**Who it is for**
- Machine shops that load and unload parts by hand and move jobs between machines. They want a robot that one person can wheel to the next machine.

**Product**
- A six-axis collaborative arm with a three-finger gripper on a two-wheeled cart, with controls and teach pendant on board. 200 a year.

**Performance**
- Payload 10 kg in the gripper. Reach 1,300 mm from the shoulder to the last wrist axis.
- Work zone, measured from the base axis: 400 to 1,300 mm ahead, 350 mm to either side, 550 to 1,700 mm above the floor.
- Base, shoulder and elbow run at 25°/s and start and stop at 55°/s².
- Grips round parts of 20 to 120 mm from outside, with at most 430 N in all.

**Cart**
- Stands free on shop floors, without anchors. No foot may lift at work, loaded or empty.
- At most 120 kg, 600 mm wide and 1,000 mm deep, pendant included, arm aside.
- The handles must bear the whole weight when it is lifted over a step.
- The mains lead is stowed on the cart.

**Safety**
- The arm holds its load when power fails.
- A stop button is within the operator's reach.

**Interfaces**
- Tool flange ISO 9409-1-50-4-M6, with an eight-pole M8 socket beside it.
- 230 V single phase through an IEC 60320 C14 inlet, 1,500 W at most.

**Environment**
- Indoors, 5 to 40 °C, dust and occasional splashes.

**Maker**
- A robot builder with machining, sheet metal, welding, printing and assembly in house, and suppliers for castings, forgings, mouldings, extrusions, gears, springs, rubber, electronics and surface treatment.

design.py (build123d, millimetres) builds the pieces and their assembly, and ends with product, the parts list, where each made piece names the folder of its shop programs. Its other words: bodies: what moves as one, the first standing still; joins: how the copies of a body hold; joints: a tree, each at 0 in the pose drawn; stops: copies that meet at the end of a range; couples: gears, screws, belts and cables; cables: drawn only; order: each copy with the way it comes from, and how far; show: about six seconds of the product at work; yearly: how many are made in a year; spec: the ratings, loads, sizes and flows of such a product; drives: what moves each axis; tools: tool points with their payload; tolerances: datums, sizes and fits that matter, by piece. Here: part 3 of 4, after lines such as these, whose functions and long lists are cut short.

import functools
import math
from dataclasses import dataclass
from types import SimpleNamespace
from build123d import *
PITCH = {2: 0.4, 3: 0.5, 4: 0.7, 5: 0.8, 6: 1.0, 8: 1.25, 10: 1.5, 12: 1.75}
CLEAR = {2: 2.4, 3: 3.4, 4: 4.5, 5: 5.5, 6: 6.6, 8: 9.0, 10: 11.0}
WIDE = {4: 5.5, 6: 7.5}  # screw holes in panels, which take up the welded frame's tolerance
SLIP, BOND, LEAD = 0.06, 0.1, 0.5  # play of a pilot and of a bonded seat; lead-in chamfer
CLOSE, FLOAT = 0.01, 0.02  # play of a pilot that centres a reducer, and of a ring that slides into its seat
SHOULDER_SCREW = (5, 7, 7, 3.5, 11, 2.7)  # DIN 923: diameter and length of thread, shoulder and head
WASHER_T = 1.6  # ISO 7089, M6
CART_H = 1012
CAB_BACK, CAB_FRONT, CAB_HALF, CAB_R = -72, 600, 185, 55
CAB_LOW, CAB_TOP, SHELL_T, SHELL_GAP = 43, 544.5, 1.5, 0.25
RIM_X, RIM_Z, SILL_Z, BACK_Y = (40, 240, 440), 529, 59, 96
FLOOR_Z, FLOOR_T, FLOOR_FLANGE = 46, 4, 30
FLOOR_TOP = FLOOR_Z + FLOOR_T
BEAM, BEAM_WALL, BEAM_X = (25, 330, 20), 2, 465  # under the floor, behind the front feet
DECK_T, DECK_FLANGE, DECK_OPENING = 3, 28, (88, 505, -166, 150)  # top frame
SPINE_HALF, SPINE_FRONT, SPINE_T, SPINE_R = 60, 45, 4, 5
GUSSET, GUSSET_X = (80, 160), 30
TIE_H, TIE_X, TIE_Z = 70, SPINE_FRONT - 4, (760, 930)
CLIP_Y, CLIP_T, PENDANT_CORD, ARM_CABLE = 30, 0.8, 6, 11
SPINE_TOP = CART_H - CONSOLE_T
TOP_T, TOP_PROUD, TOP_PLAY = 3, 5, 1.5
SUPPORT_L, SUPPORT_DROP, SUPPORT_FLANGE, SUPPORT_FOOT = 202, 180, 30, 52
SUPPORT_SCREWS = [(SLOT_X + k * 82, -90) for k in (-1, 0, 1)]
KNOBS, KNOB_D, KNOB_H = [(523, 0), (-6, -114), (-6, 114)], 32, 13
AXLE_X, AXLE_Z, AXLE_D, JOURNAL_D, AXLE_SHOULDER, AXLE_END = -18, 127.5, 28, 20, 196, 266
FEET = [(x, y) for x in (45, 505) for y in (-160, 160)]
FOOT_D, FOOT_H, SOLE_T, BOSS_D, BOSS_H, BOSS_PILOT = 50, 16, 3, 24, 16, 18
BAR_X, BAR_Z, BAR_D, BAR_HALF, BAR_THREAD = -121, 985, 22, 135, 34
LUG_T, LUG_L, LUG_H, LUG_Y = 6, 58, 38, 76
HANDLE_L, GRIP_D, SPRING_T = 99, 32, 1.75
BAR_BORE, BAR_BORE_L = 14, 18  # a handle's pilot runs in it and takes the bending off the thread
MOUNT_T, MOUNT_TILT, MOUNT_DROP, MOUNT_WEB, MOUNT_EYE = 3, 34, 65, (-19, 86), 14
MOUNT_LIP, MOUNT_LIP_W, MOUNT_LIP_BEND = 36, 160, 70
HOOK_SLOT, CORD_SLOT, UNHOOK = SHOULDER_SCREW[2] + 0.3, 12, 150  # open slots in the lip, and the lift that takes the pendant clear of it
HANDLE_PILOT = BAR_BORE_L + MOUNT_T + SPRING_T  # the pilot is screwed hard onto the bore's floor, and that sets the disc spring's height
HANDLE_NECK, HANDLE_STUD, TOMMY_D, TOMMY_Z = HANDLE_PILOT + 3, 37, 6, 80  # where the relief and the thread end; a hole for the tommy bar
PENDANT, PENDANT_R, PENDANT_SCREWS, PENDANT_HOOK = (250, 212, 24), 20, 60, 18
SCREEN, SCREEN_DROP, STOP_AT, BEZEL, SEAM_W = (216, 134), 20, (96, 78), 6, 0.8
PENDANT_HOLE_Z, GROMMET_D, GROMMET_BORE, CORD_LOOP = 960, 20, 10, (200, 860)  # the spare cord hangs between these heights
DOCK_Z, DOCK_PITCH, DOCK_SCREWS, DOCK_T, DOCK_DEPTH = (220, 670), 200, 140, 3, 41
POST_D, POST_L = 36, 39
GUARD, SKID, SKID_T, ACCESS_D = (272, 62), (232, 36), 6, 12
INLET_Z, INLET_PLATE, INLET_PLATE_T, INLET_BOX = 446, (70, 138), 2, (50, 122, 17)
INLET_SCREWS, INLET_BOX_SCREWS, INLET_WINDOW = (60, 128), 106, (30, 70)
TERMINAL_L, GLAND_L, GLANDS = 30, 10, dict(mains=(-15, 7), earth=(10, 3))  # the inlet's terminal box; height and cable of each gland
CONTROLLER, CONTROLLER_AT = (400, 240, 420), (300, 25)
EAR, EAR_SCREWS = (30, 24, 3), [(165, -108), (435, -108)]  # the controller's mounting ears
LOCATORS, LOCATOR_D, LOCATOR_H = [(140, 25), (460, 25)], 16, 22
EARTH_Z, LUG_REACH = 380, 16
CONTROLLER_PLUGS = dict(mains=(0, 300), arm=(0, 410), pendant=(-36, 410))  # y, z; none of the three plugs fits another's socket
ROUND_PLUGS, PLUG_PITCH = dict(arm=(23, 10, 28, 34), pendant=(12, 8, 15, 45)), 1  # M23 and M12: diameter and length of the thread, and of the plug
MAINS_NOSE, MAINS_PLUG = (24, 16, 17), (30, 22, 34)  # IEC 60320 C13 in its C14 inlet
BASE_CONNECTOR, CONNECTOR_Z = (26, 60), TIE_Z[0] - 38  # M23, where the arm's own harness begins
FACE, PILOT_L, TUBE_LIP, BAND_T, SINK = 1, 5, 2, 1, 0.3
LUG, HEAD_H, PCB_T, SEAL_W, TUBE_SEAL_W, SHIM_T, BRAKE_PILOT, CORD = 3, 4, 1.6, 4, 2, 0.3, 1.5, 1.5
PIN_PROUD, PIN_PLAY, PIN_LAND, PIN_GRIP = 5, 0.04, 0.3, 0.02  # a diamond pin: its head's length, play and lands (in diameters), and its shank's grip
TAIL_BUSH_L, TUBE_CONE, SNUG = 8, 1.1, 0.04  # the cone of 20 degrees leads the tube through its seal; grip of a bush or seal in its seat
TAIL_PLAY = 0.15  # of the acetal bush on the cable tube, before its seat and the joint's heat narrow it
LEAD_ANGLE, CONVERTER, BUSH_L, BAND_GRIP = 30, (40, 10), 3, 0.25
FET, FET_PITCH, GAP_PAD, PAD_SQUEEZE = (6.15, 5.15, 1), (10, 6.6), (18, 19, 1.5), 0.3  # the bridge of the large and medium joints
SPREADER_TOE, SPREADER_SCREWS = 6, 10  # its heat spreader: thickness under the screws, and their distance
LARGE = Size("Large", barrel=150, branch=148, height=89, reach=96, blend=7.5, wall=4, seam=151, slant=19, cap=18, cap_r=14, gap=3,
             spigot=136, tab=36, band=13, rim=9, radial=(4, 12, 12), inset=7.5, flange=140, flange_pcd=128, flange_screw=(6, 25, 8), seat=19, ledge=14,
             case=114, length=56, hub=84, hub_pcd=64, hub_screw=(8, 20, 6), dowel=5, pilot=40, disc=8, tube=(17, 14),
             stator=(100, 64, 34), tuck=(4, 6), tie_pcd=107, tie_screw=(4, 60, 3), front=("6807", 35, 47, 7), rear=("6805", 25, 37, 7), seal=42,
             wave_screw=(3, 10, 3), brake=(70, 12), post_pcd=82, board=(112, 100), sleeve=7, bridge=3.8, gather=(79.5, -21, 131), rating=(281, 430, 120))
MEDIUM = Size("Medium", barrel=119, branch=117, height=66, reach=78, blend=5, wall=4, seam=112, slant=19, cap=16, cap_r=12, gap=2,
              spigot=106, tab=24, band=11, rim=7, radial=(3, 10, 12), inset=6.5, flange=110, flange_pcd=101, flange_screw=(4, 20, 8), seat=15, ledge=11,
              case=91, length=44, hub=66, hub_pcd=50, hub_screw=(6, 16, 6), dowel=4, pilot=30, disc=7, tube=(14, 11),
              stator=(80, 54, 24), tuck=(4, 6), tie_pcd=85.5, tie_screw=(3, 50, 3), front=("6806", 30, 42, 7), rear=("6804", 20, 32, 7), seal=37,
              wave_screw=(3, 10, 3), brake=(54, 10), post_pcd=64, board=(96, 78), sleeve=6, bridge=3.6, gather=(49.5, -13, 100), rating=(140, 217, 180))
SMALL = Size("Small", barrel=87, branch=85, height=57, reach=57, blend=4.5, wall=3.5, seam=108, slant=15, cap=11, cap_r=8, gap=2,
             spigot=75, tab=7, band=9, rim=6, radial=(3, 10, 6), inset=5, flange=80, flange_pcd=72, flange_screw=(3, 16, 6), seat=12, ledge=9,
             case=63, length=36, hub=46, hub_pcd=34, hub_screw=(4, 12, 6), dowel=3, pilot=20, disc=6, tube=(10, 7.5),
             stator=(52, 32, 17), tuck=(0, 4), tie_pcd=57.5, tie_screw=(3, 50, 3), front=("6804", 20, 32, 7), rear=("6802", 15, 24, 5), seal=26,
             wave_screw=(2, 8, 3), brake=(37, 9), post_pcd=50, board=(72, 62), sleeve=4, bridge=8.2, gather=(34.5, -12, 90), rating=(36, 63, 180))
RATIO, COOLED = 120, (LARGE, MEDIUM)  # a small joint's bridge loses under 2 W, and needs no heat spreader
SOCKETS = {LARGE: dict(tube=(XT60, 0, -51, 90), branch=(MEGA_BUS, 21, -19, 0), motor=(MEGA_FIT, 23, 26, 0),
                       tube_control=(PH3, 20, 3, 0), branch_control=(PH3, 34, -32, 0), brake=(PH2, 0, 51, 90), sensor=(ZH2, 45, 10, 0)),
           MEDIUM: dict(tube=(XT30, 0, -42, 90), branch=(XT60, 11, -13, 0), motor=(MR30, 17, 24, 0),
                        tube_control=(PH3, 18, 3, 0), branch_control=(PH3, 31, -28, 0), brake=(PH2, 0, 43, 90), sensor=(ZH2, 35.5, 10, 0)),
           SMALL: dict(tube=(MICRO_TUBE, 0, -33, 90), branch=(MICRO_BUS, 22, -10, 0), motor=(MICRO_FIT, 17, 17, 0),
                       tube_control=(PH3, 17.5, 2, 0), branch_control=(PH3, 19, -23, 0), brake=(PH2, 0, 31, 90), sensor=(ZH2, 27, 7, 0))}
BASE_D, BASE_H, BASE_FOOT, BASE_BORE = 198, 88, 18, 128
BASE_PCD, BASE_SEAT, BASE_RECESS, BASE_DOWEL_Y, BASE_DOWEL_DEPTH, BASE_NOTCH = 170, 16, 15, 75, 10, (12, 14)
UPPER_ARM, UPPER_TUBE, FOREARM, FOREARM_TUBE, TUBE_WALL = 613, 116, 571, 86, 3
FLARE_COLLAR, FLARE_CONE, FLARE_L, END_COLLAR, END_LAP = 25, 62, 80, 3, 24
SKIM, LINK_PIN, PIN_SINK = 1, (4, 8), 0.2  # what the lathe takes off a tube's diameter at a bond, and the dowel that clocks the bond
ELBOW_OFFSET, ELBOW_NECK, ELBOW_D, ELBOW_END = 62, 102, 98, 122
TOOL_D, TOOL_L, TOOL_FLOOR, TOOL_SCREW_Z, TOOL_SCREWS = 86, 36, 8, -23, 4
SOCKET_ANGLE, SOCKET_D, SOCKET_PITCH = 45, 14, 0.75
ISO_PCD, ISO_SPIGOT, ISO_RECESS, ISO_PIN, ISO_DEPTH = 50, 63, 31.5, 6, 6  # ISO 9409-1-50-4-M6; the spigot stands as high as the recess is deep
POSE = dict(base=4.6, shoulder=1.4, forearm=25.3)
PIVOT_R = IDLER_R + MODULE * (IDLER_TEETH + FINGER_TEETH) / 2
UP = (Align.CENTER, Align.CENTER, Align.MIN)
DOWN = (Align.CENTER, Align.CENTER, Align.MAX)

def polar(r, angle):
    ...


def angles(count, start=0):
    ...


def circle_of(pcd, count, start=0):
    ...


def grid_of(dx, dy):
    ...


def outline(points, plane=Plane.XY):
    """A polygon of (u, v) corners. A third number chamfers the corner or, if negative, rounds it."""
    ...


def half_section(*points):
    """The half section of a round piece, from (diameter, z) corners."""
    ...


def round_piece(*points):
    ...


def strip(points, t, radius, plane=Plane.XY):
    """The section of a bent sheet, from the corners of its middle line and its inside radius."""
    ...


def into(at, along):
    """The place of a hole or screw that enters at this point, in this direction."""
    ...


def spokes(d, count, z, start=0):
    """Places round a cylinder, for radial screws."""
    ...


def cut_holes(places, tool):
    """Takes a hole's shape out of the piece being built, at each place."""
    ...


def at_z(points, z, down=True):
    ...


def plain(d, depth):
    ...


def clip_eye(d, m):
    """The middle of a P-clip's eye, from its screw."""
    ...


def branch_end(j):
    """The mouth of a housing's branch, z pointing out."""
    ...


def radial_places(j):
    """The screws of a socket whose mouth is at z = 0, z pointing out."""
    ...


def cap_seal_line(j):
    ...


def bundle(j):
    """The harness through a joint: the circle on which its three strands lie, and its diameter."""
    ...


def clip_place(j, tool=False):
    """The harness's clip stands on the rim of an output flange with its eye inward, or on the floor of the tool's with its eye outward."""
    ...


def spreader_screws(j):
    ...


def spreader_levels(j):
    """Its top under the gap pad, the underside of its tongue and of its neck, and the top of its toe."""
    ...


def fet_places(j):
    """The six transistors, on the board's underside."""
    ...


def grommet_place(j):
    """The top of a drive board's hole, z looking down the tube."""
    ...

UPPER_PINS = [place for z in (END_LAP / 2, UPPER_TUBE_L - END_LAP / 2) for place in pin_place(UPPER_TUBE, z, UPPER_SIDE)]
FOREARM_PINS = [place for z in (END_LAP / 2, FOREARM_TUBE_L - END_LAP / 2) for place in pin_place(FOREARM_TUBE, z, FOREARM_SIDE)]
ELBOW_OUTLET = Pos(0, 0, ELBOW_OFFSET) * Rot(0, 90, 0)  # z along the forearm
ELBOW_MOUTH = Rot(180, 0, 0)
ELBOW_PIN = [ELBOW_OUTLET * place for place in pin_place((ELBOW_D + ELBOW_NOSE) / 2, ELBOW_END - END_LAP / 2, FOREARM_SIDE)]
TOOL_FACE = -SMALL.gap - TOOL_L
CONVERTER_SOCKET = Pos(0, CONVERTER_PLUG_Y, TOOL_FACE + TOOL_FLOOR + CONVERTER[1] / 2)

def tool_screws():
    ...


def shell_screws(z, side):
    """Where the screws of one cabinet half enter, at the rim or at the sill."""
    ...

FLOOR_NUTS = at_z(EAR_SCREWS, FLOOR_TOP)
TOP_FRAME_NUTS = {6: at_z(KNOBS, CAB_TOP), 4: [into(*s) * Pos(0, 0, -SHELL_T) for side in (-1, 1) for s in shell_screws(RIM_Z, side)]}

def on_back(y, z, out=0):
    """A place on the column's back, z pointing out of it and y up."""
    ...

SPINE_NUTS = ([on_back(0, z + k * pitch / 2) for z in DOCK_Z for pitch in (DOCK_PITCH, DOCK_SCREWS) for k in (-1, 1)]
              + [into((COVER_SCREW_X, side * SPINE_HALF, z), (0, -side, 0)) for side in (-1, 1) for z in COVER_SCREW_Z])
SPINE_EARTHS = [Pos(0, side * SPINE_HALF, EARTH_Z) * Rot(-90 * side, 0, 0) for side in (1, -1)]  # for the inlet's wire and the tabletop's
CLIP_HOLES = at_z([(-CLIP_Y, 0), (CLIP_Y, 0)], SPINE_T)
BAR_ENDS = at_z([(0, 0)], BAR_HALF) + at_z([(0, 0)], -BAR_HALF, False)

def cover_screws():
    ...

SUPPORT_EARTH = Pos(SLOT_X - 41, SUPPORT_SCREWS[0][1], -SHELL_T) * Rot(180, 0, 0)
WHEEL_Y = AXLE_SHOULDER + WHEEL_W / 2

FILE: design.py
def make_inlet_box():
    w, h, depth = INLET_BOX
    with BuildPart() as box:
        with BuildSketch():
            RectangleRounded(w, h, 4)
            Rectangle(w - 10, h - 32, mode=Mode.SUBTRACT)
        extrude(amount=depth)
        screws = at_z([(0, -INLET_BOX_SCREWS / 2), (0, INLET_BOX_SCREWS / 2)], depth)
        cut_holes(screws, plain(CLEAR[4], depth + 1))
        cut_holes(screws, plain(8, 5))
        cut_holes([into((side * w / 2, y, depth / 2), (-side, 0, 0)) for side in (-1, 1) for y in (-45, 45)], plain(10, 1))  # knock-outs
    return box.part


def make_inlet():
    w, h, depth = INLET_BOX
    with BuildPart() as inlet:  # IEC 60320 C14 below, its switch above, each in its frame
        Box(w - 10, h - 32, depth + 1, align=UP)
        with BuildSketch(Plane.XY.offset(depth + 1)):
            Rectangle(w - 10, SEAM_W)
            with Locations((0, -22)):
                Rectangle(w - 17, 36)
                Rectangle(w - 22, 26, mode=Mode.SUBTRACT)
            with Locations((0, 18)):
                Rectangle(19, 25)
        extrude(amount=-1, mode=Mode.SUBTRACT)
        with Locations((0, -22, depth + 1)):
            Box(24, 20, 14, align=DOWN, mode=Mode.SUBTRACT)
            with Locations((-7, -2, -2), (7, -2, -2), (0, 2, -2)):
                Box(2, 4, 12, align=DOWN)
        with Locations((0, 18, depth + 1)):
            Box(14, 20, 5, rotation=(8, 0, 0))
    return inlet.part


def make_terminal_box():
    with BuildPart() as box:  # it shuts in the inlet's terminals, and its glands grip the cables
        Box(INLET_WINDOW[0] - 3, INLET_WINDOW[1] - 3, TERMINAL_L, align=DOWN)
        fillet(box.edges().filter_by(Axis.Z), 3)
        for y, d in GLANDS.values():
            with BuildSketch(Plane.XY.offset(-TERMINAL_L)), Locations((0, y)):
                RegularPolygon(d / 2 + 4, 6, major_radius=False)
                Circle(d / 2, mode=Mode.SUBTRACT)
            extrude(amount=-GLAND_L)
    return box.part


def make_grommet():
    """It is slit to go round the cord, whose plug passes the spine's hole; the slit is left out."""
    return round_piece((GROMMET_BORE, 1.5), (GROMMET_D + 5, 1.5), (GROMMET_D + 5, 0), (GROMMET_D, 0), (GROMMET_D, -SPINE_T), (GROMMET_D + 1.5, -SPINE_T),
                       (GROMMET_D, -SPINE_T - 2), (GROMMET_BORE, -SPINE_T - 2))


def handle_section():
    return half_section((0, -HANDLE_STUD), (10, -HANDLE_STUD, 1), (10, -HANDLE_NECK), (8, -HANDLE_NECK), (8, -HANDLE_PILOT),
                        (BAR_BORE - 0.1, -HANDLE_PILOT, LEAD), (BAR_BORE - 0.1, 0), (BAR_D, 0, LEAD), (BAR_D, HANDLE_L, 1), (0, HANDLE_L))


TOMMY_HOLE = spokes(BAR_D, 1, TOMMY_Z)


def make_handle():
    with BuildPart() as handle:  # tightened to 20 N m, with threadlocker, before the grip is pushed on
        revolve(handle_section(), Axis.Z)
        cut_holes(TOMMY_HOLE, plain(TOMMY_D, BAR_D + 1))
    return handle.part


def make_grip():
    return round_piece((BAR_D - 1, 3), (GRIP_D, 3, -2), (GRIP_D, HANDLE_L + 4, -3), (0, HANDLE_L + 4), (0, HANDLE_L), (BAR_D - 1, HANDLE_L))


# The pendant mount: z = 0 is the underside of its web, x runs along the web toward the column, and the pivot lies at x = 0.
MOUNT_LIP_PLANE = Plane(Pos(MOUNT_WEB[0] - 1, 0, 2 * MOUNT_T) * Rot(0, MOUNT_LIP_BEND, 0) * Pos(0, 0, -2 * MOUNT_T))  # its outer face; -x runs up the lip


def make_pendant_mount():
    (x0, x1), y, t = MOUNT_WEB, BAR_HALF + MOUNT_T / 2, MOUNT_T
    with BuildPart() as mount:
        extrude(strip([(-y, MOUNT_DROP + MOUNT_EYE), (-y, t / 2), (y, t / 2), (y, MOUNT_DROP + MOUNT_EYE)], t, t, Plane.YZ.offset(x0)), x1 - x0, dir=(1, 0, 0))
        with BuildSketch(Plane.XZ):  # the cheeks narrow to an eye round the handle's pilot
            cheek = [(x0, 0), (x1, 0), (x1, 5 * t, -6), (6, MOUNT_DROP + MOUNT_EYE, -12), (-MOUNT_EYE, MOUNT_DROP + MOUNT_EYE, -10), (x0, 5 * t)]
            add(outline(cheek))
            with Locations((0, MOUNT_DROP)):
                Circle(BAR_BORE / 2 + 0.1, mode=Mode.SUBTRACT)
        extrude(amount=y + t, both=True, mode=Mode.INTERSECT)
        corner = x0 - 1 - 1.5 * t * math.tan(math.radians(MOUNT_LIP_BEND / 2))
        up = polar(MOUNT_LIP, 180 - MOUNT_LIP_BEND)
        extrude(strip([(0, t / 2), (corner, t / 2), (corner + up[0], t / 2 + up[1])], t, t, Plane.XZ), MOUNT_LIP_W / 2, both=True)
        with BuildSketch(Plane(lip_places(0)[0])):  # the pendant's two shoulder screws and its cord drop into open slots
            for y, width, held in ((-PENDANT_SCREWS, HOOK_SLOT, SHOULDER_SCREW[2]), (0, CORD_SLOT, CORD_SLOT), (PENDANT_SCREWS, HOOK_SLOT, SHOULDER_SCREW[2])):
                with Locations((held / 2 - MOUNT_LIP / 2, y)):
                    SlotOverall(MOUNT_LIP, width)
        extrude(amount=-t, mode=Mode.SUBTRACT)
        cut_holes(cheek_holes(), plain(6, t + 1))
    return mount.part


def cheek_holes():
    return [into((sum(MOUNT_WEB) / 2, side * (BAR_HALF + MOUNT_T), 4 * MOUNT_T), (0, -side, 0)) for side in (-1, 1)]


def lip_places(*ys):
    """Places on the inner face of the mount's lip."""
    return [Location(MOUNT_LIP_PLANE) * Pos(-MOUNT_LIP / 2, y, MOUNT_T) for y in ys]


def make_pendant():
    w, h, t = PENDANT
    with BuildPart() as pendant:  # z = 0 is its back, y runs up
        with BuildSketch():
            RectangleRounded(w, h, PENDANT_R)
        extrude(amount=t)
        fillet(pendant.edges().group_by(Axis.Z)[0], 8)
        fillet(pendant.edges().group_by(Axis.Z)[-1], 4)
        with BuildSketch(Plane.XY.offset(t)), Locations((0, -SCREEN_DROP)):
            RectangleRounded(*SCREEN, 2)
        extrude(amount=-3, mode=Mode.SUBTRACT)
        with BuildSketch(Plane.XY.offset(t)):  # the seam between its frame and its front panel
            RectangleRounded(w - 2 * BEZEL, h - 2 * BEZEL, PENDANT_R - BEZEL)
            offset(amount=-SEAM_W, mode=Mode.SUBTRACT)
        extrude(amount=-SEAM_W, mode=Mode.SUBTRACT)
        cut_holes(at_z([(-PENDANT_SCREWS, PENDANT_HOOK), (PENDANT_SCREWS, PENDANT_HOOK)], 0, False), plain(5, 10))
        cut_holes(at_z([STOP_AT], t), plain(16, 14))
        cut_holes(at_z([(-STOP_AT[0] - 12, STOP_AT[1] - 2)], t), plain(8, 1))  # power button
        with Locations(Location((-w / 2 + 30, 40, -3), (0, -90, 0))):  # the stylus, clipped to its back
            Cylinder(5, 80, align=UP)
    return pendant.part


def make_stop_button():
    return round_piece((0, -14), (16, -14), (16, 0), (24, 0), (24, 8), (32, 8), (32, 20, -4), (0, 20))


CONTROLLER_SOCKETS = {name: Location(Plane((-CONTROLLER[0] / 2, y - CONTROLLER_AT[1], z - FLOOR_TOP), x_dir=(0, -1, 0), z_dir=(-1, 0, 0))) for name, (y, z) in CONTROLLER_PLUGS.items()}


def mains_nose(grown=0):
    """The nose of an IEC 60320 C13 plug, below z = 0."""
    w, h = ((size + grown) / 2 for size in MAINS_NOSE[:2])
    with BuildPart() as nose:
        extrude(outline([(-w, -h), (w, -h), (w, h, 5), (-w, h, 5)]), MAINS_NOSE[2], dir=(0, 0, -1))
    return nose.part


def make_controller():
    length, width, height = CONTROLLER
    with BuildPart() as box:
        Box(length, width, height, align=UP)
        fillet(box.edges().filter_by(Axis.Z), 10)
        with Locations((0, 0, 0)):  # air passes under it, between two skids
            Box(length - 160, width, 12, align=UP, mode=Mode.SUBTRACT)
        for hole in (plain(LOCATOR_D + 1, LOCATOR_H + 2), plain(LOCATOR_D + 14, 7)):  # the wider one clears the weld
            cut_holes(at_z([(x - CONTROLLER_AT[0], y - CONTROLLER_AT[1]) for x, y in LOCATORS], 0, False), hole)
        with BuildSketch(Plane.XZ.offset(width / 2)), Locations((0, height / 2)), GridLocations(200, 14, 2, 8):  # fan and filter grilles
            SlotOverall(120, 7)
        extrude(amount=-4, mode=Mode.SUBTRACT)
        cut_holes([CONTROLLER_SOCKETS["mains"]], mains_nose())
        for name, (thread, depth, _, _) in ROUND_PLUGS.items():
            with Locations(CONTROLLER_SOCKETS[name]):
                Cylinder(thread / 2, depth, align=UP)
        ears = [(x - CONTROLLER_AT[0], y - CONTROLLER_AT[1]) for x, y in EAR_SCREWS]
        with Locations(*[(x, -width / 2) for x, _ in ears]):
            Box(*EAR, align=(Align.CENTER, Align.MAX, Align.MIN))
        cut_holes(at_z(ears, EAR[2]), plain(WIDE[6] + 1, EAR[2] + 1))
    return box.part


def make_round_plug(name):
    thread, depth, d, length = ROUND_PLUGS[name]
    tail = round(0.82 * d)
    return round_piece((thread, 0), (d, 0), (d, depth + 4, 1), (tail, depth + 4), (tail, length, 2), (0, length), (0, depth), (thread, depth))


def make_mains_plug():
    with BuildPart() as plug:
        Box(*MAINS_PLUG, align=UP)
        fillet(plug.edges().filter_by(Axis.Z), 4)
        add(mains_nose(FLOAT))
    return plug.part


def make_base_connector():
    (thread, depth, _, _), (d, length) = ROUND_PLUGS["arm"], BASE_CONNECTOR
    return round_piece((0, -depth), (thread, -depth, LEAD), (thread, 0), (d + SNUG, 0), (d + SNUG, length, 4), (0, length))


def make_earth_lug():
    with BuildPart() as lug:
        with BuildSketch():
            Circle(5)
            Rectangle(LUG_REACH, 5, align=(Align.MIN, Align.CENTER))
            Circle(2.65, mode=Mode.SUBTRACT)
        extrude(amount=1)
    return lug.part


# ================================================================ where each copy stands, what it moves with, and when it goes in
PIECES, PLACES, BODIES, JOINS, ORDER = {}, {}, {"frame": []}, [], []
WHITE, GREY, STEEL, BLACK = "#ececec paint", "#d2d3cf paint", "mild steel S235", "black plastic"
ALUMINIUM = "aluminium 6061-T6"


def made(name, material, finish, folder=None, **more):
    PIECES[name] = dict(folder=folder or name.lower().replace(" ", "_"), material=material, finish=finish, **more)
    return name


def bought(name, what, **more):
    PIECES[name] = dict(bought=what, **more)
    return name


SCREWS, LOCKED = {}, [("ISO7380", 4, 8)]  # these clamp thin sheet and stretch too little to stay tight, so they are bought with a coated thread


def screw(standard, m, length):
    name = f"{dict(ISO4762='Cap', ISO7380='Button', ISO10642='Countersunk')[standard]} screw M{m}x{length}"
    SCREWS[name] = (standard, m, length)
    return bought(name, f"{standard} M{m}x{length}" + " with thread lock patch DIN 267-28" * (SCREWS[name] in LOCKED), finish="zinc steel")


def threads(m, places, depth, male=False, pitch=None):
    return [dict(male=male, d=m, pitch=pitch or PITCH[m], **{"from": list(p.position), "to": list(point(p, 0, 0, -depth))}) for p in places]


def point(place, x, y, z):
    return tuple(round(v, 3) for v in (place * Pos(x, y, z)).position)


def way(place, x=0, y=0, z=1):
    return [round(v, 6) for v in (place * Pos(x, y, z)).position - place.position]


def fit(piece, body, *places):
    """Sets copies of a piece on a body, and gives their names."""
    names = []
    for place in places:
        PLACES.setdefault(piece, []).append(place)
        names.append(f"{piece}-{len(PLACES[piece])}")
    BODIES.setdefault(body, []).extend(names)
    return names


def put(steps, copies, direction=None, travel=30, **more):
    steps.append({"put": copies, **({"from": direction, "travel": travel} if direction else {}), **more})
    return copies


def drive_in(steps, piece, body, places, travel=None):
    """Screws and pins, each along its own axis."""
    names, by_way = fit(piece, body, *places), {}
    for name, place in zip(names, places):
        by_way.setdefault(tuple(round(v, 4) + 0 for v in way(place)), []).append(name)
    for direction, group in by_way.items():
        put(steps, group, list(direction), travel or SCREWS.get(piece, (0, 0, 20))[2] + 2)
    return names


def join(kind, first, others):
    JOINS.extend([first[0], other, kind] for other in others)


def clinch(steps, sheet, m, holes, t):
    """Nuts that are pressed into the far side of a sheet."""
    join("press", sheet, drive_in(steps, bought(f"Clinch nut M{m}", f"CLINCH M{m}"), "frame", [hole * Pos(0, 0, -t) * Rot(180, 0, 0) for hole in holes], 6))


def earth_terminal(steps, place):
    """Lug, lock washer and nut on an earth stud."""
    for k, piece in enumerate((bought("Earth lug", "ring terminal M5, tinned copper", finish="tin", material="copper", grams=1),
                               bought("Lock washer", "serrated lock washer DIN 6798 A 5.3", finish="zinc steel", material="spring steel", grams=0.4), bought("Earth nut", "ISO4032 M5"))):
        put(steps, fit(piece, "frame", place * Pos(0, 0, k)), way(place), 15)


def earth_stud(steps, sheet, place, t):
    join("press", sheet, put(steps, fit(bought("Earth stud", "STUD M5x16"), "frame", place * Pos(0, 0, -t)), way(place, z=-1), 20))


def cable_bush(j):
    return bought(f"{j.name} cable bush", f"cable bush for a {j.tube[1]} mm hole", finish=BLACK, material="PA6", grams=0.3)


def fit_bearing(bearing, place, inner_body, outer_body):
    """A joint's front bearing is pressed on its shaft and into its seat, and so has the larger radial play, C3."""
    what = f"ball bearing {bearing[0]}-2Z/C3" if bearing in (LARGE.front, MEDIUM.front, SMALL.front) else f"BEARING {bearing[0]}"
    return (fit(bought(f"Bearing {bearing[0]} inner ring", what, finish="steel"), inner_body, place),
            fit(bought(f"Bearing {bearing[0]} outer ring", what, finish="steel"), outer_body, place))


X, Y, Z = [1, 0, 0], [0, 1, 0], [0, 0, 1]
LEFT, RIGHT, BACK, BELOW = Y, [0, -1, 0], [-1, 0, 0], [0, 0, -1]
HERE = Location()
TIES = [Location(Plane.YZ.offset(TIE_X - SPINE_T)) * Pos(0, z, 0) for z in TIE_Z]
ARM_CLIP, CORD_CLIP = (TIES[0] * Pos(side * CLIP_Y, 0, SPINE_T) * Rot(0, 0, 90 - 90 * side) for side in (1, -1))
CONNECTOR_AT = Pos(*point(ARM_CLIP, *clip_eye(BASE_CONNECTOR[0], 4))[:2], CONNECTOR_Z)


def build_frame(steps):
    weld = lambda first, others: join("weld", first, others)  # MAG fillets
    floor = put(steps, fit(made("Floor", STEEL, GREY), "frame", HERE))
    clinch(steps, floor, 6, FLOOR_NUTS, FLOOR_T)
    weld(floor, put(steps, fit(made("Floor beam", STEEL, GREY), "frame", Pos(BEAM_X, 0, FLOOR_Z - BEAM[2] / 2) * Rot(90, 0, 0)), BELOW, 10))
    weld(floor, put(steps, fit(made("Foot boss", STEEL, GREY), "frame", *[Pos(x, y, FLOOR_TOP) for x, y in FEET]), Z))
    weld(floor, put(steps, fit(made("Locator", STEEL, GREY), "frame", *[Pos(x, y, FLOOR_TOP) for x, y in LOCATORS]), Z))
    column, deck = [], []
    spine = put(column, fit(made("Spine", STEEL, GREY), "frame", HERE))
    clinch(column, spine, 6, SPINE_NUTS, SPINE_T)
    for place in SPINE_EARTHS:
        earth_stud(column, spine, place, SPINE_T)
    steps.append({"group": "spine", "steps": column})
    put(steps, ["@spine"], Z)
    weld(floor, spine)
    gussets = put(steps, fit(made("Gusset", STEEL, GREY), "frame", *[Location(Plane((GUSSET_X - side * SPINE_T / 2, side * SPINE_HALF, FLOOR_TOP), x_dir=(0, side, 0), z_dir=(side, 0, 0))) for side in (-1, 1)]), Z)
    weld(floor, gussets)
    weld(spine, gussets)
    weld(spine, put(steps, fit(made("Axle", STEEL, GREY), "frame", Pos(AXLE_X, 0, AXLE_Z) * Rot(90, 0, 0)), LEFT, 460))
    top = put(deck, fit(made("Top frame", STEEL, GREY), "frame", HERE))
    for m, holes in TOP_FRAME_NUTS.items():
        clinch(deck, top, m, holes, DECK_T)
    steps.append({"group": "top frame", "steps": deck})
    put(steps, ["@top frame"], X, 130)
    weld(spine, top)
    weld(spine, put(steps, fit(made("Tie", STEEL, GREY, threads=threads(4, CLIP_HOLES, SPINE_T)), "frame", *TIES), X))
    console = put(steps, fit(made("Console", STEEL, GREY), "frame", Pos(0, 0, SPINE_TOP)), Z)
    weld(spine, console)
    lugs = put(steps, fit(made("Handle lug", STEEL, GREY), "frame", *[Pos(BAR_X, y, BAR_Z) * Rot(90, 0, 0) for y in (-LUG_Y, LUG_Y + LUG_T)]), BELOW)
    weld(console, lugs)
    bar_threads = threads(10, [end * Pos(0, 0, -BAR_BORE_L) for end in BAR_ENDS], BAR_THREAD - BAR_BORE_L)
    weld(put(steps, fit(made("Handle bar", STEEL, GREY, threads=bar_threads), "frame", Pos(BAR_X, 0, BAR_Z) * Rot(90, 0, 0)), LEFT, 240), lugs)


MOUNT = Pos(BAR_X, 0, BAR_Z) * Rot(0, MOUNT_TILT, 0) * Pos(0, 0, -MOUNT_DROP)
PENDANT_AT = MOUNT * lip_places(0)[0] * Location(Plane((0, 0, -MOUNT_T), x_dir=(0, -1, 0), z_dir=(0, 0, -1))) * Pos(0, -PENDANT_HOOK, 0)


def cable_clip(name, bore):
    return bought(name, f"P-clip {bore:.0f} mm", finish=BLACK, material="PA6", grams=round(0.08 * bore, 1))


def round_plug(piece, name, what, grams):
    thread, depth, _, _ = ROUND_PLUGS[name]
    return bought(piece, what, finish=BLACK, material="PA6-GF30 V0", grams=grams, threads=threads(thread, at_z([(0, 0)], 0, False), depth, pitch=PLUG_PITCH))


def arm_plug():
    return round_plug("Cable plug", "arm", "keyed circular plug M23 with screw lock, two 30 A and three signal contacts, 60 V", 45)


def build_cart(steps):
    stem = threads(12, at_z([(0, 0)], 75), 75 - FOOT_H - 6, True)
    foot = "levelling foot M12 x 60, 50 mm pad with non-slip rubber sole"
    for k, (x, y) in enumerate(FEET, 1):
        one = []
        put(one, fit(bought("Foot", foot, finish="zinc steel", material="steel", grams=150, threads=stem), "frame", Pos(x, y, 0))
            + fit(bought("Foot sole", foot, finish="#a4a4a4 rubber", material="rubber NBR", grams=7), "frame", Pos(x, y, 0)))
        put(one, fit(bought("Lock nut", "ISO4035 M12"), "frame", Pos(x, y, FLOOR_Z - 6)), Z, 40)
        steps.append({"group": f"foot {k}", "steps": one})
        put(steps, [f"@foot {k}"], BELOW, 35)
    for place in SPINE_EARTHS:
        earth_terminal(steps, place)
    at = Pos(*CONTROLLER_AT, FLOOR_TOP)
    sockets = [thread for name, (d, depth, _, _) in ROUND_PLUGS.items() for thread in threads(d, [CONTROLLER_SOCKETS[name] * Pos(0, 0, depth)], depth, True, PLUG_PITCH)]
    controller = bought("Controller", "robot controller, 230 V 1500 W, with 48 V 25 A and 24 V supplies, 900 J buffer for mains failure, fuses, safety relays, brake chopper and filtered fan", finish="#9a9c9e paint",
                        material="steel", grams=12000, threads=sockets)
    box = put(steps, fit(controller, "frame", at), Z, 510)
    drive_in(steps, screw("ISO7380", 6, 12), "frame", at_z(EAR_SCREWS, FLOOR_TOP + EAR[2]))
    mains = bought("Mains plug", "locking mains plug IEC 60320 C13, 250 V 10 A", finish=BLACK, material="PA6-GF30 V0", grams=30)
    join("press", box, put(steps, fit(mains, "frame", at * CONTROLLER_SOCKETS["mains"]), path=[[-MAINS_NOSE[2] - 1, 0, 0], [0, CAB_HALF, 0]]))
    drive_in(steps, arm_plug(), "frame", [at * CONTROLLER_SOCKETS["arm"]], 12)
    cord = round_plug("Pendant plug", "pendant", "keyed circular plug M12 with screw lock, twelve poles, 30 V 1.5 A", 15)
    put(steps, fit(cord, "frame", at * CONTROLLER_SOCKETS["pendant"]), path=[[-ROUND_PLUGS["pendant"][1] - 1, 0, 0], [0, -CAB_HALF, 0]])
    put(steps, fit(cable_clip("Pendant cord clip", PENDANT_CORD), "frame", CORD_CLIP), X, 15)
    drive_in(steps, screw("ISO7380", 4, 6), "frame", [CORD_CLIP * Pos(0, 0, 2 * CLIP_T)])
    for name, side in (("Left shell", 1), ("Right shell", -1)):
        put(steps, fit(made(name, "steel DC01", GREY), "frame", HERE), [0, side, 0], 200)
        drive_in(steps, screw("ISO7380", 4, 8), "frame", [into(*s) for z in (RIM_Z, SILL_Z) for s in shell_screws(z, side)])
    for body, side, turn in (("right wheel", -1, 5), ("left wheel", 1, 30)):
        at, wheel = Pos(AXLE_X, 0, AXLE_Z) * Rot(-90 * side, 0, 0), "solid rubber wheel 250 x 56, 20 mm plain bore"
        place = at * Pos(0, 0, WHEEL_Y) * Rot(0, 0, turn)
        put(steps, fit(bought("Wheel hub", wheel, finish="#262626 plastic", material="PP", grams=400), body, place)
            + fit(bought("Tyre", wheel, finish="#262626 rubber", material="rubber", grams=1200), body, place), [0, side, 0], 75)
        join("press", ["Axle-1"], put(steps, fit(bought("Axle cap", "capped push-on retainer, 20 mm", finish="zinc steel", material="spring steel", grams=12), "frame", at), [0, side, 0]))
    for z in DOCK_Z:
        put(steps, fit(made("Dock channel", STEEL, "#b4b8b6 paint"), "frame", on_back(0, z)), BACK)
        drive_in(steps, screw("ISO7380", 6, 12), "frame", [on_back(0, z + k * DOCK_SCREWS / 2, DOCK_T) for k in (-1, 1)])
        ends = [z + k * DOCK_PITCH / 2 for k in (-1, 1)]
        put(steps, fit(made("Winder post", ALUMINIUM, "#8c8f8e paint"), "frame", *[on_back(0, e) for e in ends]), BACK)
        put(steps, fit(made("Guard plate", STEEL, "#b4b8b6 paint"), "frame", on_back(0, z, POST_L)), BACK)
        put(steps, fit(made("Skid", "acetal (POM)", "#2a2a2a plastic"), "frame", on_back(0, z, POST_L + DOCK_T)), BACK)
        put(steps, fit(made("Skid sleeve", "free-cutting steel 11SMnPb30", "blackened steel"), "frame", *[on_back(0, e, POST_L + DOCK_T) for e in ends]), BACK)
        drive_in(steps, screw("ISO10642", 6, 60), "frame", [on_back(0, e, POST_L + DOCK_T + SKID_T) for e in ends])
    put(steps, fit(made("Inlet plate", STEEL, "zinc steel"), "frame", on_back(0, INLET_Z)), BACK)
    drive_in(steps, screw("ISO7380", 4, 8), "frame", [on_back(y, INLET_Z + z, INLET_PLATE_T) for y, z in grid_of(*INLET_SCREWS)])
    inlet, at = "mains inlet module IEC 60320 C14, 250 V 10 A, with two-pole switch, fuse and closed, screwed terminal box", on_back(0, INLET_Z, INLET_PLATE_T)
    put(steps, fit(bought("Inlet box", inlet, finish="#262626 plastic", material="PA6-GF30 V0", grams=60), "frame", at)
        + fit(bought("Inlet", inlet, finish="#c8c8c8 plastic", material="PA6-GF30 V0", grams=70), "frame", at)
        + fit(bought("Inlet terminal box", inlet, finish=BLACK, material="PA6-GF30 V0", grams=30), "frame", at), BACK, TERMINAL_L + GLAND_L + 5)
    drive_in(steps, screw("ISO4762", 4, 20), "frame", [at * Pos(0, k * INLET_BOX_SCREWS / 2, INLET_BOX[2] - 5) for k in (-1, 1)])
    join("snap", ["Spine-1"], put(steps, fit(bought("Grommet", f"slit cable grommet {GROMMET_D} x {GROMMET_BORE}", finish="black rubber", material="rubber", grams=2), "frame", on_back(0, PENDANT_HOLE_Z)), BACK, 10))
    support, at = [], Pos(0, 0, CAB_TOP)
    sheet = put(support, fit(made("Pendant support", "steel DC01", GREY), "frame", at))
    clinch(support, sheet, 4, at_z(SUPPORT_SCREWS, CAB_TOP), SHELL_T)
    earth_stud(support, sheet, at * SUPPORT_EARTH, SHELL_T)
    earth_terminal(support, at * SUPPORT_EARTH)
    put(support, fit(made("Tabletop", STEEL, "#333333 paint"), "frame", Pos(0, 0, CAB_TOP)), Z)
    drive_in(support, screw("ISO7380", 4, 8), "frame", at_z(SUPPORT_SCREWS, CAB_TOP + TOP_T))
    steps.append({"group": "tabletop", "steps": support})
    put(steps, ["@tabletop"], path=[[0, 0, 8], [0, 0, SUPPORT_DROP], [220, 0, 0]])
    knob = bought("Knob", "fluted knob 32 with stud M6 x 10", finish="#bdbdbd plastic", material="PA6", grams=18, threads=threads(6, at_z([(0, 0)], 0), 10, True))
    drive_in(steps, knob, "frame", [Pos(x, y, CAB_TOP + TOP_T) for x, y in KNOBS])

def close_column(steps):
    """Once the arm stands on the console, it is plugged in; then the column's cover, the handles and the pendant follow."""
    thread, depth, _, _ = ROUND_PLUGS["arm"]
    connector = bought("Base connector", "keyed in-line connector M23, two 30 A and three signal crimp contacts, 60 V, with strain relief", finish=BLACK, material="PA6-GF30 V0", grams=55,
                       threads=threads(thread, at_z([(0, 0)], 0), depth, True, PLUG_PITCH))
    clip = put(steps, fit(cable_clip("Arm cable clip", BASE_CONNECTOR[0]), "frame", ARM_CLIP), X, 35)
    join("clamp", clip, put(steps, fit(connector, "frame", CONNECTOR_AT), Z, 60))
    drive_in(steps, screw("ISO7380", 4, 6), "frame", [ARM_CLIP * Pos(0, 0, 2 * CLIP_T)])
    drive_in(steps, arm_plug(), "frame", [CONNECTOR_AT * Rot(180, 0, 0)], 12)
    put(steps, fit(made("Column cover", "steel DC01", GREY), "frame", HERE), path=[[0, 0, 0.5], [130, 0, 0]])
    drive_in(steps, bought("Washer M6", "ISO7089 M6", finish="zinc steel"), "frame", cover_screws(), 5)
    drive_in(steps, bought("Hexagon screw M6x12", "ISO4017 M6x12", finish="zinc steel"), "frame", [p * Pos(0, 0, WASHER_T) for p in cover_screws()])
    put(steps, fit(made("Pendant mount", STEEL, GREY), "pendant mount", MOUNT), path=[[-10, 0, -10], [-10, 0, -40], [-100, 0, 0]])
    for side in (-1, 1):
        at = Pos(BAR_X, side * (BAR_HALF + MOUNT_T + SPRING_T), BAR_Z) * Rot(-90 * side, 0, 0)
        spring = bought("Disc spring", "disc spring washer DIN 2093 A 28, 2.15 mm free, 2350 N", finish="zinc steel", material="spring steel", grams=5)
        put(steps, fit(spring, "frame", at * Pos(0, 0, -SPRING_T)), [0, side, 0], 10)
        handle = drive_in(steps, made("Handle", "free-cutting steel 11SMnPb30", "zinc steel", threads=threads(10, at_z([(0, 0)], -HANDLE_NECK), HANDLE_STUD - HANDLE_NECK, True)), "frame", [at], HANDLE_STUD + 2)
        join("press", handle, drive_in(steps, bought("Grip", "hand grip 22 x 100, closed end", finish="#262626 rubber", material="rubber", grams=50), "frame", [at], HANDLE_L + 6))
    hand, pendant = [], "teach pendant, 24 V, with touch screen and two-channel stop button"
    hooks = at_z([(-PENDANT_SCREWS, PENDANT_HOOK), (PENDANT_SCREWS, PENDANT_HOOK)], 0, False)
    put(hand, fit(bought("Teach pendant", pendant, finish="#e4e4e4 plastic", material="PC-ABS", grams=1700, threads=threads(5, hooks, 10)), "pendant", PENDANT_AT)
        + fit(bought("Stop button", pendant, finish="#ececec plastic", material="PC", grams=40), "pendant", PENDANT_AT * Pos(*STOP_AT, PENDANT[2])))
    hook = bought("Shoulder screw", "shoulder screw DIN 923 M5 x 3.5", finish="zinc steel", material="steel", grams=4, threads=threads(5, at_z([(0, 0)], 0), SHOULDER_SCREW[1], True))
    drive_in(hand, hook, "pendant", [PENDANT_AT * p for p in hooks])
    steps.append({"group": "pendant", "steps": hand})
    put(steps, ["@pendant"], way(PENDANT_AT, y=1, z=0), UNHOOK)


def taking(place, j, turn):
    """The place of a housing whose branch takes the output of the joint at this place."""
    return place * Rot(0, 0, turn) * Pos(0, 0, -j.gap) * branch_end(j).inverse()


J1 = Pos(0, 0, CART_H + BASE_H + LARGE.gap) * Rot(0, 0, POSE["base"] - 90)
J2_OUT = J1 * branch_end(LARGE) * Pos(0, 0, LARGE.gap)
J2 = J2_OUT * Rot(0, 0, 180 - POSE["shoulder"])
J3 = J2 * Pos(UPPER_ARM, 0, LARGE.height - MEDIUM.height) * Rot(0, 0, 180)
ELBOW_ANGLE = 90 - POSE["shoulder"] + POSE["forearm"]  # from the arm stretched out
J3_OUT = J3 * Rot(0, 0, 180 - ELBOW_ANGLE)
ELBOW = J3_OUT * Pos(0, 0, -MEDIUM.gap) * ELBOW_MOUTH
J4 = ELBOW * Pos(FOREARM, 0, ELBOW_OFFSET - SMALL.height) * Rot(0, 0, 180)
J4_OUT = J4 * Rot(0, 0, 180 - POSE["forearm"])
J5 = taking(J4_OUT, SMALL, 0)
J5_OUT = J5 * Rot(0, 0, 90)
J6 = taking(J5_OUT, SMALL, 0)
GRIPPER = J6 * Pos(0, 0, TOOL_FACE) * Rot(180, 0, 0)

# name, size, place of the housing and of its output, the bodies that these belong to, finish of the sliding ring
AXES = [SimpleNamespace(name=n, size=j, at=at, out=out, housing=h, output=o, ring=r) for n, j, at, out, h, o, r in (
    ("base", LARGE, J1, Pos(J1.position), "shoulder", "frame", "dark"),
    ("shoulder", LARGE, J2, J2_OUT, "upper arm", "shoulder", "light"),
    ("elbow", MEDIUM, J3, J3_OUT, "upper arm", "forearm", "light"),
    ("wrist 1", SMALL, J4, J4_OUT, "forearm", "wrist 1", "light"),
    ("wrist 2", SMALL, J5, J5_OUT, "wrist 1", "wrist 2", "light"),
    ("wrist 3", SMALL, J6, J6, "wrist 2", "tool", "dark"))]

# Currents are r.m.s.; at top speed a winding gives 41 V or less. A joint's ratings are the lower of its reducer's and of 0.75 x ratio x its motor's.
# The motors are sized to give their rated torque without end in a sealed joint, cooled only through its casting.
UNITS = {  # reducer: size, tilting moment of its bearing, grams; motor: rated and peak N m, rated and peak A, grams; brake: N m, grams
    "Large": SimpleNamespace(size=32, tilt=500, reducer_g=3100, torque=(3.2, 4.8), amps=(16, 24), motor_g=1400, holding=3.3, brake_g=330),
    "Medium": SimpleNamespace(size=25, tilt=300, reducer_g=1500, torque=(1.6, 2.4), amps=(12, 18), motor_g=660, holding=1.6, brake_g=170),
    "Small": SimpleNamespace(size=17, tilt=100, reducer_g=620, torque=(0.4, 0.7), amps=(3, 5.3), motor_g=220, holding=0.4, brake_g=75)}


def socket_place(j, name):
    """Where a plug stands on its board, in the housing."""
    _, x, y, heading = SOCKETS[j][name]
    return Pos(x, y, j.pcb + PCB_T) * Rot(0, 0, heading)


def build_joint(axis):
    """One joint, complete but for its cap, as a group that is built aside."""
    # Every screw of arm and gripper is set with threadlocker, and the motor housing on the reducer with flange sealant; neither is listed as a join
    # Stator and rotor are bonded with epoxy; the encoder rings with retaining compound, which lets go when it is warmed.
    j, at, out, fixed, turning, rotor = axis.size, axis.at, axis.out, axis.housing, axis.output, f"{axis.name} rotor"
    n, rear, front, steps, cartridge, shaft_steps, flange_steps = j.name, way(at), way(at, z=-1), [], [], [], []
    unit = UNITS[n]
    reducer_g, motor_g, brake_g = unit.reducer_g, unit.motor_g, unit.brake_g
    reducer = f"strain wave reducer size {unit.size}, {RATIO}:1, {j.rating[0]} Nm, with crossed-roller output bearing for {unit.tilt} Nm of tilt"
    motor = f"frameless brushless motor {j.stator[0]} x {j.stator[2]}, 48 V {unit.torque[0]} Nm {unit.amps[0]} A, peak {unit.torque[1]} Nm {unit.amps[1]} A, with winding thermistor"
    brake = f"spring-applied brake {j.brake[0]}, 48 V 6 W, {unit.holding} Nm"
    encoder, steel = f"two-track absolute ring encoder {j.rear[1] + 20}, 20 bit, 3.3 V", dict(finish="steel", material="steel")
    ties, hub_holes = circle_of(j.tie_pcd, j.tie_screw[2], 60), circle_of(j.hub_pcd, j.hub_screw[2])

    case = put(cartridge, fit(made(f"{n} motor housing", ALUMINIUM, "aluminium"), fixed, at))
    inner, outer = fit_bearing(j.front, at * Pos(0, 0, j.length + 3), rotor, fixed)
    put(cartridge, inner + outer, rear, 60)
    axis.stator = put(cartridge, fit(bought(f"{n} stator", motor, finish="copper", material="steel", grams=round(0.76 * motor_g)), fixed, at), rear, 50)
    join("glue", case, axis.stator)
    shaft = put(shaft_steps, fit(made(f"{n} input shaft", "alloy steel 42CrMo4", "steel"), rotor, at))
    axis.rotor = put(shaft_steps, fit(bought(f"{n} rotor", motor, finish="blackened steel", material="steel", grams=round(0.24 * motor_g)), rotor, at), rear, 70)
    join("glue", shaft, axis.rotor)
    seal = bought(f"{n} tube seal", f"spring-energised lip seal {j.tube[0]} x {j.bore} x {TUBE_SEAL_W}", finish="black rubber", material="rubber FKM", grams=0.2)
    join("press", shaft, put(shaft_steps, fit(seal, rotor, at), front, 5))
    tail_inner, tail_outer = fit_bearing(j.rear, at * Pos(0, 0, j.step), rotor, fixed)
    join("press", shaft, inner + tail_inner)
    join("press", case, outer)
    cartridge.append({"group": f"{axis.name} shaft", "steps": shaft_steps})
    put(cartridge, [f"@{axis.name} shaft"], rear, 70)
    back = put(cartridge, fit(made(f"{n} rear flange", ALUMINIUM, "aluminium"), fixed, at), rear, 35)
    sleeve = bought(f"{n} lead sleeve", f"insulating bush for a {j.sleeve} mm hole", finish=BLACK, material="PA6", grams=0.1)
    join("press", back, put(cartridge, fit(sleeve, fixed, at * Pos(*polar(j.lead_r, LEAD_ANGLE), j.back)), rear, 12))
    put(cartridge, tail_inner + tail_outer, rear, 35)
    # until both bearings are on the shaft, a sleeve backs the front one's inner ring through the empty seal seat; then the seal goes in over the shaft's chamfer
    join("press", case, put(cartridge, fit(bought(f"{n} shaft seal", f"shaft seal {j.front[1]} x {j.seal} x {SEAL_W}, NBR", finish="black rubber", material="rubber NBR", grams=4), fixed, at), front))
    axis.wave = put(cartridge, fit(bought(f"{n} wave generator", reducer, grams=round(0.14 * reducer_g), **steel), rotor, at), front)
    drive_in(cartridge, screw("ISO4762", *j.wave_screw[:2]), rotor, [at * p for p in at_z(circle_of(j.wave_pcd, j.wave_screw[2]), j.nose - 4, False)])
    axis.flexspline = fit(bought(f"{n} flexspline", reducer, grams=round(0.06 * reducer_g), **steel), turning, out)
    put(cartridge, axis.flexspline
        + fit(bought(f"{n} circular spline", reducer, grams=round(0.2 * reducer_g), threads=threads(j.tie_screw[0], at_z(ties, j.length), 10), **steel), fixed, at)
        + fit(bought(f"{n} output bearing outer ring", reducer, grams=round(0.37 * reducer_g), **steel), fixed, at)
        + fit(bought(f"{n} output bearing inner ring", reducer, grams=round(0.23 * reducer_g), threads=threads(j.hub_screw[0], at_z(hub_holes, -FACE, False), j.seat - 2), **steel), turning, out), front, 40)
    drive_in(cartridge, screw("ISO4762", *j.tie_screw[:2]), fixed, [at * p for p in at_z(ties, j.back)])
    shim = bought(f"{n} shim", f"bearing shim {j.rear[2] - 4} x {j.rear[2]} x {SHIM_T}", finish="steel", material="spring steel", grams=0.4)
    put(cartridge, fit(shim, fixed, at * Pos(0, 0, j.step + j.rear[3])), rear, 30)
    put(cartridge, fit(bought(f"{n} brake", brake, finish="blackened steel", material="steel", grams=round(0.85 * brake_g)), fixed, at)
        + fit(bought(f"{n} brake disc", brake, grams=round(0.15 * brake_g), **steel), rotor, at), rear, 20)
    drive_in(cartridge, standoff(j.post), fixed, [at * p for p in at_z(circle_of(j.post_pcd, 3), j.back + LUG)], 12)
    join("glue", shaft, put(cartridge, fit(bought(f"{n} motor encoder ring", f"magnetic encoder ring, bore {j.rear[1]}", finish="#4a3a30 plastic", material="steel", grams=12), rotor, at), rear, 10))

    axis.casting = put(steps, fit(made(f"{n} housing", "aluminium A356", WHITE), fixed, at))
    steps.append({"group": f"{axis.name} cartridge", "steps": cartridge})
    put(steps, [f"@{axis.name} cartridge"], front, round(j.head) + 5)
    drive_in(steps, screw("ISO4762", *j.flange_screw[:2]), fixed, [at * p for p in at_z(circle_of(j.flange_pcd, j.flange_screw[2], 180 / j.flange_screw[2]), j.flange_screw[0] + 1, False)])
    flange = put(flange_steps, fit(made("Tool output flange" if turning == "tool" else f"{n} output flange", ALUMINIUM, "aluminium"), turning, out))
    put(flange_steps, fit(bought(f"{n} O-ring", f"ORING {j.pilot - 2.5:g}x{CORD}"), turning, out * Pos(0, 0, 1.5)), rear, 8)
    tube = put(flange_steps, fit(made(f"{n} cable tube", "stainless steel 304", "stainless steel"), turning, out), rear, 15)
    join("press", flange, tube)
    join("press", flange, put(flange_steps, fit(cable_bush(j), turning, out * Pos(0, 0, -FACE - j.disc) * Rot(180, 0, 0)), front, 25))
    pin = bought("Diamond pin {}x{}".format(*j.pin), "diamond locating pin {} x {}, hardened and ground, press-fit shank r6".format(*j.pin), grams=round(0.005 * j.dowel ** 2 * j.pin[1], 1), **steel)
    join("press", flange, put(flange_steps, fit(pin, turning, out * Rot(0, 0, 30) * Pos(j.hub_pcd / 2, 0, PIN_PROUD - FACE - j.pin[1])), rear, 15))
    steps.append({"group": f"{axis.name} output", "steps": flange_steps})
    put(steps, [f"@{axis.name} output"], front, round(j.pcb) + 15)
    drive_in(steps, screw("ISO4762", *j.hub_screw[:2]), turning, [out * p for p in at_z(hub_holes, -FACE - j.disc, False)])
    clip = out * clip_place(j, turning == "tool")
    put(steps, fit(cable_clip(f"Harness clip {bundle(j)[1]:.0f}", bundle(j)[1]), turning, clip), front)
    drive_in(steps, screw("ISO7380", 3, 6), turning, [clip * Pos(0, 0, 2 * CLIP_T)])
    bush = bought(f"{n} tail bush", f"plain bush {j.tube[0]} x {j.bore} x {TAIL_BUSH_L}, bore {j.tube[0] + TAIL_PLAY:g}", finish="#d8c878 plastic", material="acetal (POM)", grams=1)
    join("press", shaft, put(steps, fit(bush, rotor, at), rear, 50))  # in full view, over the tube's cone
    join("glue", tube, put(steps, fit(bought(f"{n} output encoder ring", f"magnetic encoder ring, bore {j.ring_seat[0]:g}", finish="#4a3a30 plastic", material="steel", grams=6), turning, out), rear, 50))
    join("press", tube, put(steps, fit(cable_bush(j), turning, out * Pos(0, 0, j.tube_ends[1])), rear, 50))
    if j in COOLED:  # its foot stands in thermal paste
        spreader = put(steps, fit(made(f"{n} heat spreader", ALUMINIUM, "aluminium"), fixed, at), rear, 50)
        drive_in(steps, screw("ISO4762", 3, 12), fixed, [at * p for p in at_z(spreader_screws(j), j.back + SPREADER_TOE)])
        pad = bought("Gap pad", "self-adhesive, insulating thermal gap pad {} x {} x {}, 5 W/mK".format(*GAP_PAD), finish="#b0a0c0 rubber", material="silicone", grams=1.5)
        join("glue", spreader, put(steps, fit(pad, fixed, at * Pos(j.bridge, SOCKETS[j]["motor"][2], spreader_levels(j)[0])), rear, 50))
    put(steps, fit(bought(f"{n} encoder head", encoder, finish="#20406a plastic", material="FR4", grams=8), fixed, at), rear, 50)
    drive = []  # the head's flat cable is plugged in while the board is held just above it, all other leads from above, once the board is in
    board = put(drive, fit(made(f"{n} drive board", "FR4", "green"), fixed, at * Location(Plane((0, 0, j.pcb + PCB_T), x_dir=Y, z_dir=BELOW))))
    for name, (plug, *_) in SOCKETS[j].items():
        pair = bought(plug.name, plug.what, finish="#e8d890 plastic", material="PA6 V0", grams=round(0.0015 * (plug.behind + plug.ahead) * plug.width * plug.height, 1))
        join("solder", board, put(drive, fit(pair, fixed, at * socket_place(j, name)), rear, 5))
    if j in COOLED:
        transistor = bought("Bridge transistor", "MOSFET BSC040N08NS5, 80 V, 4 milliohm", finish=BLACK, material="PBT-GF30", grams=0.1)
        join("solder", board, put(drive, fit(transistor, fixed, *[at * p for p in fet_places(j)]), front, 5))
    grommet = bought(f"{n} board grommet", f"slit strain relief grommet for three cores and a {j.bore} mm hole", finish="black rubber", material="rubber EPDM", grams=1)
    join("snap", board, put(drive, fit(grommet, fixed, at * grommet_place(j)), rear, 5))
    steps.append({"group": f"{axis.name} drive", "steps": drive})
    put(steps, [f"@{axis.name} drive"], rear, 50)
    drive_in(steps, screw("ISO4762", 3, 12), fixed, [at * p for p in at_z(circle_of(j.post_pcd, 3), j.pcb + PCB_T)])
    ring_name = made(f"{n} {axis.ring} sliding ring", "acetal (POM)", dict(dark="#4a4a4a plastic", light="#ececec plastic")[axis.ring], f"{n.lower()}_sliding_ring")
    put(steps, fit(ring_name, turning, out * Pos(0, 0, -j.gap)), front, 35)
    return {"group": f"{axis.name} joint", "steps": steps}


def standoff(length):
    ends = threads(3, at_z([(0, 0)], length), 8) + threads(3, at_z([(0, 0)], 0), 8, True)
    return bought(f"Standoff M3x{length}", f"hexagon standoff M3 x {length}, male and female", finish="brass", material="brass", grams=round(0.17 * length, 1), threads=ends)


def dowel(d, length):
    return bought(f"Dowel {d}x{length}", f"ISO2338 {d}x{length}")


def close_socket(steps, j, mouth, body, socket):
    """The radial screws of a socket, and the rubber band that is stretched over them."""
    drive_in(steps, screw("ISO10642", *j.radial[:2]), body, [mouth * p for p in radial_places(j)])
    join("press", socket, put(steps, fit(made(f"{j.name} band", "silicone", "#ececec rubber"), body, mouth * Pos(0, 0, -j.band)), in_place="opened"))


def pin_bond(steps, piece, body, place):
    """The dowel that sets a link's axes parallel while its epoxy cures."""
    join("press", piece, drive_in(steps, dowel(*LINK_PIN), body, [place * Pos(0, 0, -LINK_PIN[1] - PIN_SINK)], LINK_PIN[1] + 2))


def build_arm(steps):
    base, shoulder, elbow, wrist_1, wrist_2, wrist_3 = AXES
    at = Pos(0, 0, CART_H)
    join("press", ["Console-1"], put(steps, fit(dowel(8, 16), "frame", *[at * Pos(0, y, -8) for y in (-BASE_DOWEL_Y, BASE_DOWEL_Y)]), Z))
    foot = put(steps, fit(made("Arm base", ALUMINIUM, WHITE), "frame", at), Z)
    drive_in(steps, screw("ISO4762", 8, 25), "frame", [at * p for p in at_z(circle_of(BASE_PCD, 4, 45), BASE_SEAT)])

    def mount_by_output(axis, mouth, body, socket):
        steps.append(build_joint(axis))
        put(steps, [f"@{axis.name} joint"], way(axis.at), 30)
        close_socket(steps, axis.size, mouth, body, socket)

    def mount_by_branch(axis):
        mouth = axis.at * branch_end(axis.size)
        steps.append(build_joint(axis))
        put(steps, [f"@{axis.name} joint"], way(mouth, z=-1), 30)
        close_socket(steps, axis.size, mouth, axis.housing, axis.casting)

    mount_by_output(base, at * Pos(0, 0, BASE_H), "frame", foot)
    mount_by_output(shoulder, J1 * branch_end(LARGE), "shoulder", base.casting)
    link, mouth = [], J2 * branch_end(LARGE)
    flare = put(link, fit(made("Upper arm flare", ALUMINIUM, WHITE), "upper arm", mouth))
    tube = put(link, fit(made("Upper arm tube", ALUMINIUM, WHITE), "upper arm", mouth * Pos(0, 0, FLARE_L)), way(mouth))
    end = put(link, fit(made("Upper arm end", ALUMINIUM, WHITE), "upper arm", J3 * branch_end(MEDIUM)), way(mouth))
    join("glue", tube, flare + end)  # epoxy
    for piece, place in zip((flare, end), UPPER_PINS):
        pin_bond(link, piece, "upper arm", mouth * Pos(0, 0, FLARE_L) * place)
    steps.append({"group": "upper arm", "steps": link})
    put(steps, ["@upper arm"], way(mouth))
    close_socket(steps, LARGE, mouth, "upper arm", shoulder.casting)
    mount_by_branch(elbow)
    link, along = [], way(ELBOW * ELBOW_OUTLET)
    bend = put(link, fit(made("Elbow", "aluminium A356", WHITE), "forearm", ELBOW))
    start = ELBOW * ELBOW_OUTLET * Pos(0, 0, ELBOW_END - END_LAP)
    tube = put(link, fit(made("Forearm tube", ALUMINIUM, WHITE), "forearm", start), along)
    end = put(link, fit(made("Forearm end", ALUMINIUM, WHITE), "forearm", J4 * branch_end(SMALL)), along)
    join("glue", tube, bend + end)
    pin_bond(link, bend, "forearm", ELBOW * ELBOW_PIN[0])
    pin_bond(link, end, "forearm", start * FOREARM_PINS[1])
    steps.append({"group": "forearm", "steps": link})
    put(steps, ["@forearm"], way(ELBOW))
    close_socket(steps, MEDIUM, ELBOW * ELBOW_MOUTH, "forearm", bend)
    for axis in (wrist_1, wrist_2, wrist_3):
        mount_by_branch(axis)
    link = []
    flange = put(link, fit(made("Tool flange", ALUMINIUM, WHITE), "tool", J6))
    join("press", flange, put(link, fit(dowel(ISO_PIN, 12), "tool", GRIPPER * Pos(ISO_PCD / 2, 0, 0)), way(GRIPPER)))  # while an anvil reaches the empty cup's floor
    socket = bought("Tool socket", "panel socket M8, 8 poles, 30 V 1.5 A, with leads", finish="#dcdcdc plastic", material="brass", grams=7, threads=threads(10, at_z([(0, 0)], 0), 13, True, SOCKET_PITCH))
    drive_in(link, socket, "tool", [J6 * p for p in spokes(TOOL_D - 4, 1, TOOL_SCREW_Z, SOCKET_ANGLE)])
    converter = bought("Tool converter", "potted DC converter 48 V to 24 V 2 A, with CAN pass-through and two keyed sockets", finish=BLACK, material="PBT-GF30", grams=25)
    unit = put(link, fit(converter, "tool", J6), way(J6), 35)
    join("glue", flange, unit)  # thermal adhesive; the socket is wired to it, and the harness plugged in, while the cup is open
    plug = bought("Converter plug", "keyed, latched plug Micro-Fit, six poles, crimp contacts", finish=BLACK, material="PA6 V0", grams=1)
    join("press", unit, put(link, fit(plug, "tool", J6 * CONVERTER_SOCKET), path=[way(J6, -7, 0, 0), way(J6, z=35)]))
    steps.append({"group": "tool flange", "steps": link})
    put(steps, ["@tool flange"], way(J6, z=-1), 35)
    drive_in(steps, screw("ISO10642", 3, 10), "tool", [J6 * p for p in tool_screws()])
    for axis in AXES:
        j, lid = axis.size, []
        cap = put(lid, fit(made(f"{j.name} cap", "ABS", "#ececec plastic"), axis.housing, axis.at))
        bore = round(0.98 * cap_seal_line(j).length / math.pi - CORD)
        seal = bought(f"{j.name} cap seal", f"O-ring {bore} x {CORD}, 50 Shore A, greased", finish="black rubber", material="rubber NBR", grams=round(0.007 * bore, 1))
        put(lid, fit(seal, axis.housing, axis.at), in_place="opened")
        steps.append({"group": f"{axis.name} cap", "steps": lid})
        put(steps, [f"@{axis.name} cap"], way(axis.at), 65)
        join("snap", axis.casting, cap)


FINGERS = [GRIPPER * Rot(0, 0, a) * Pos(PIVOT_R, 0, 0) for a in angles(3)]
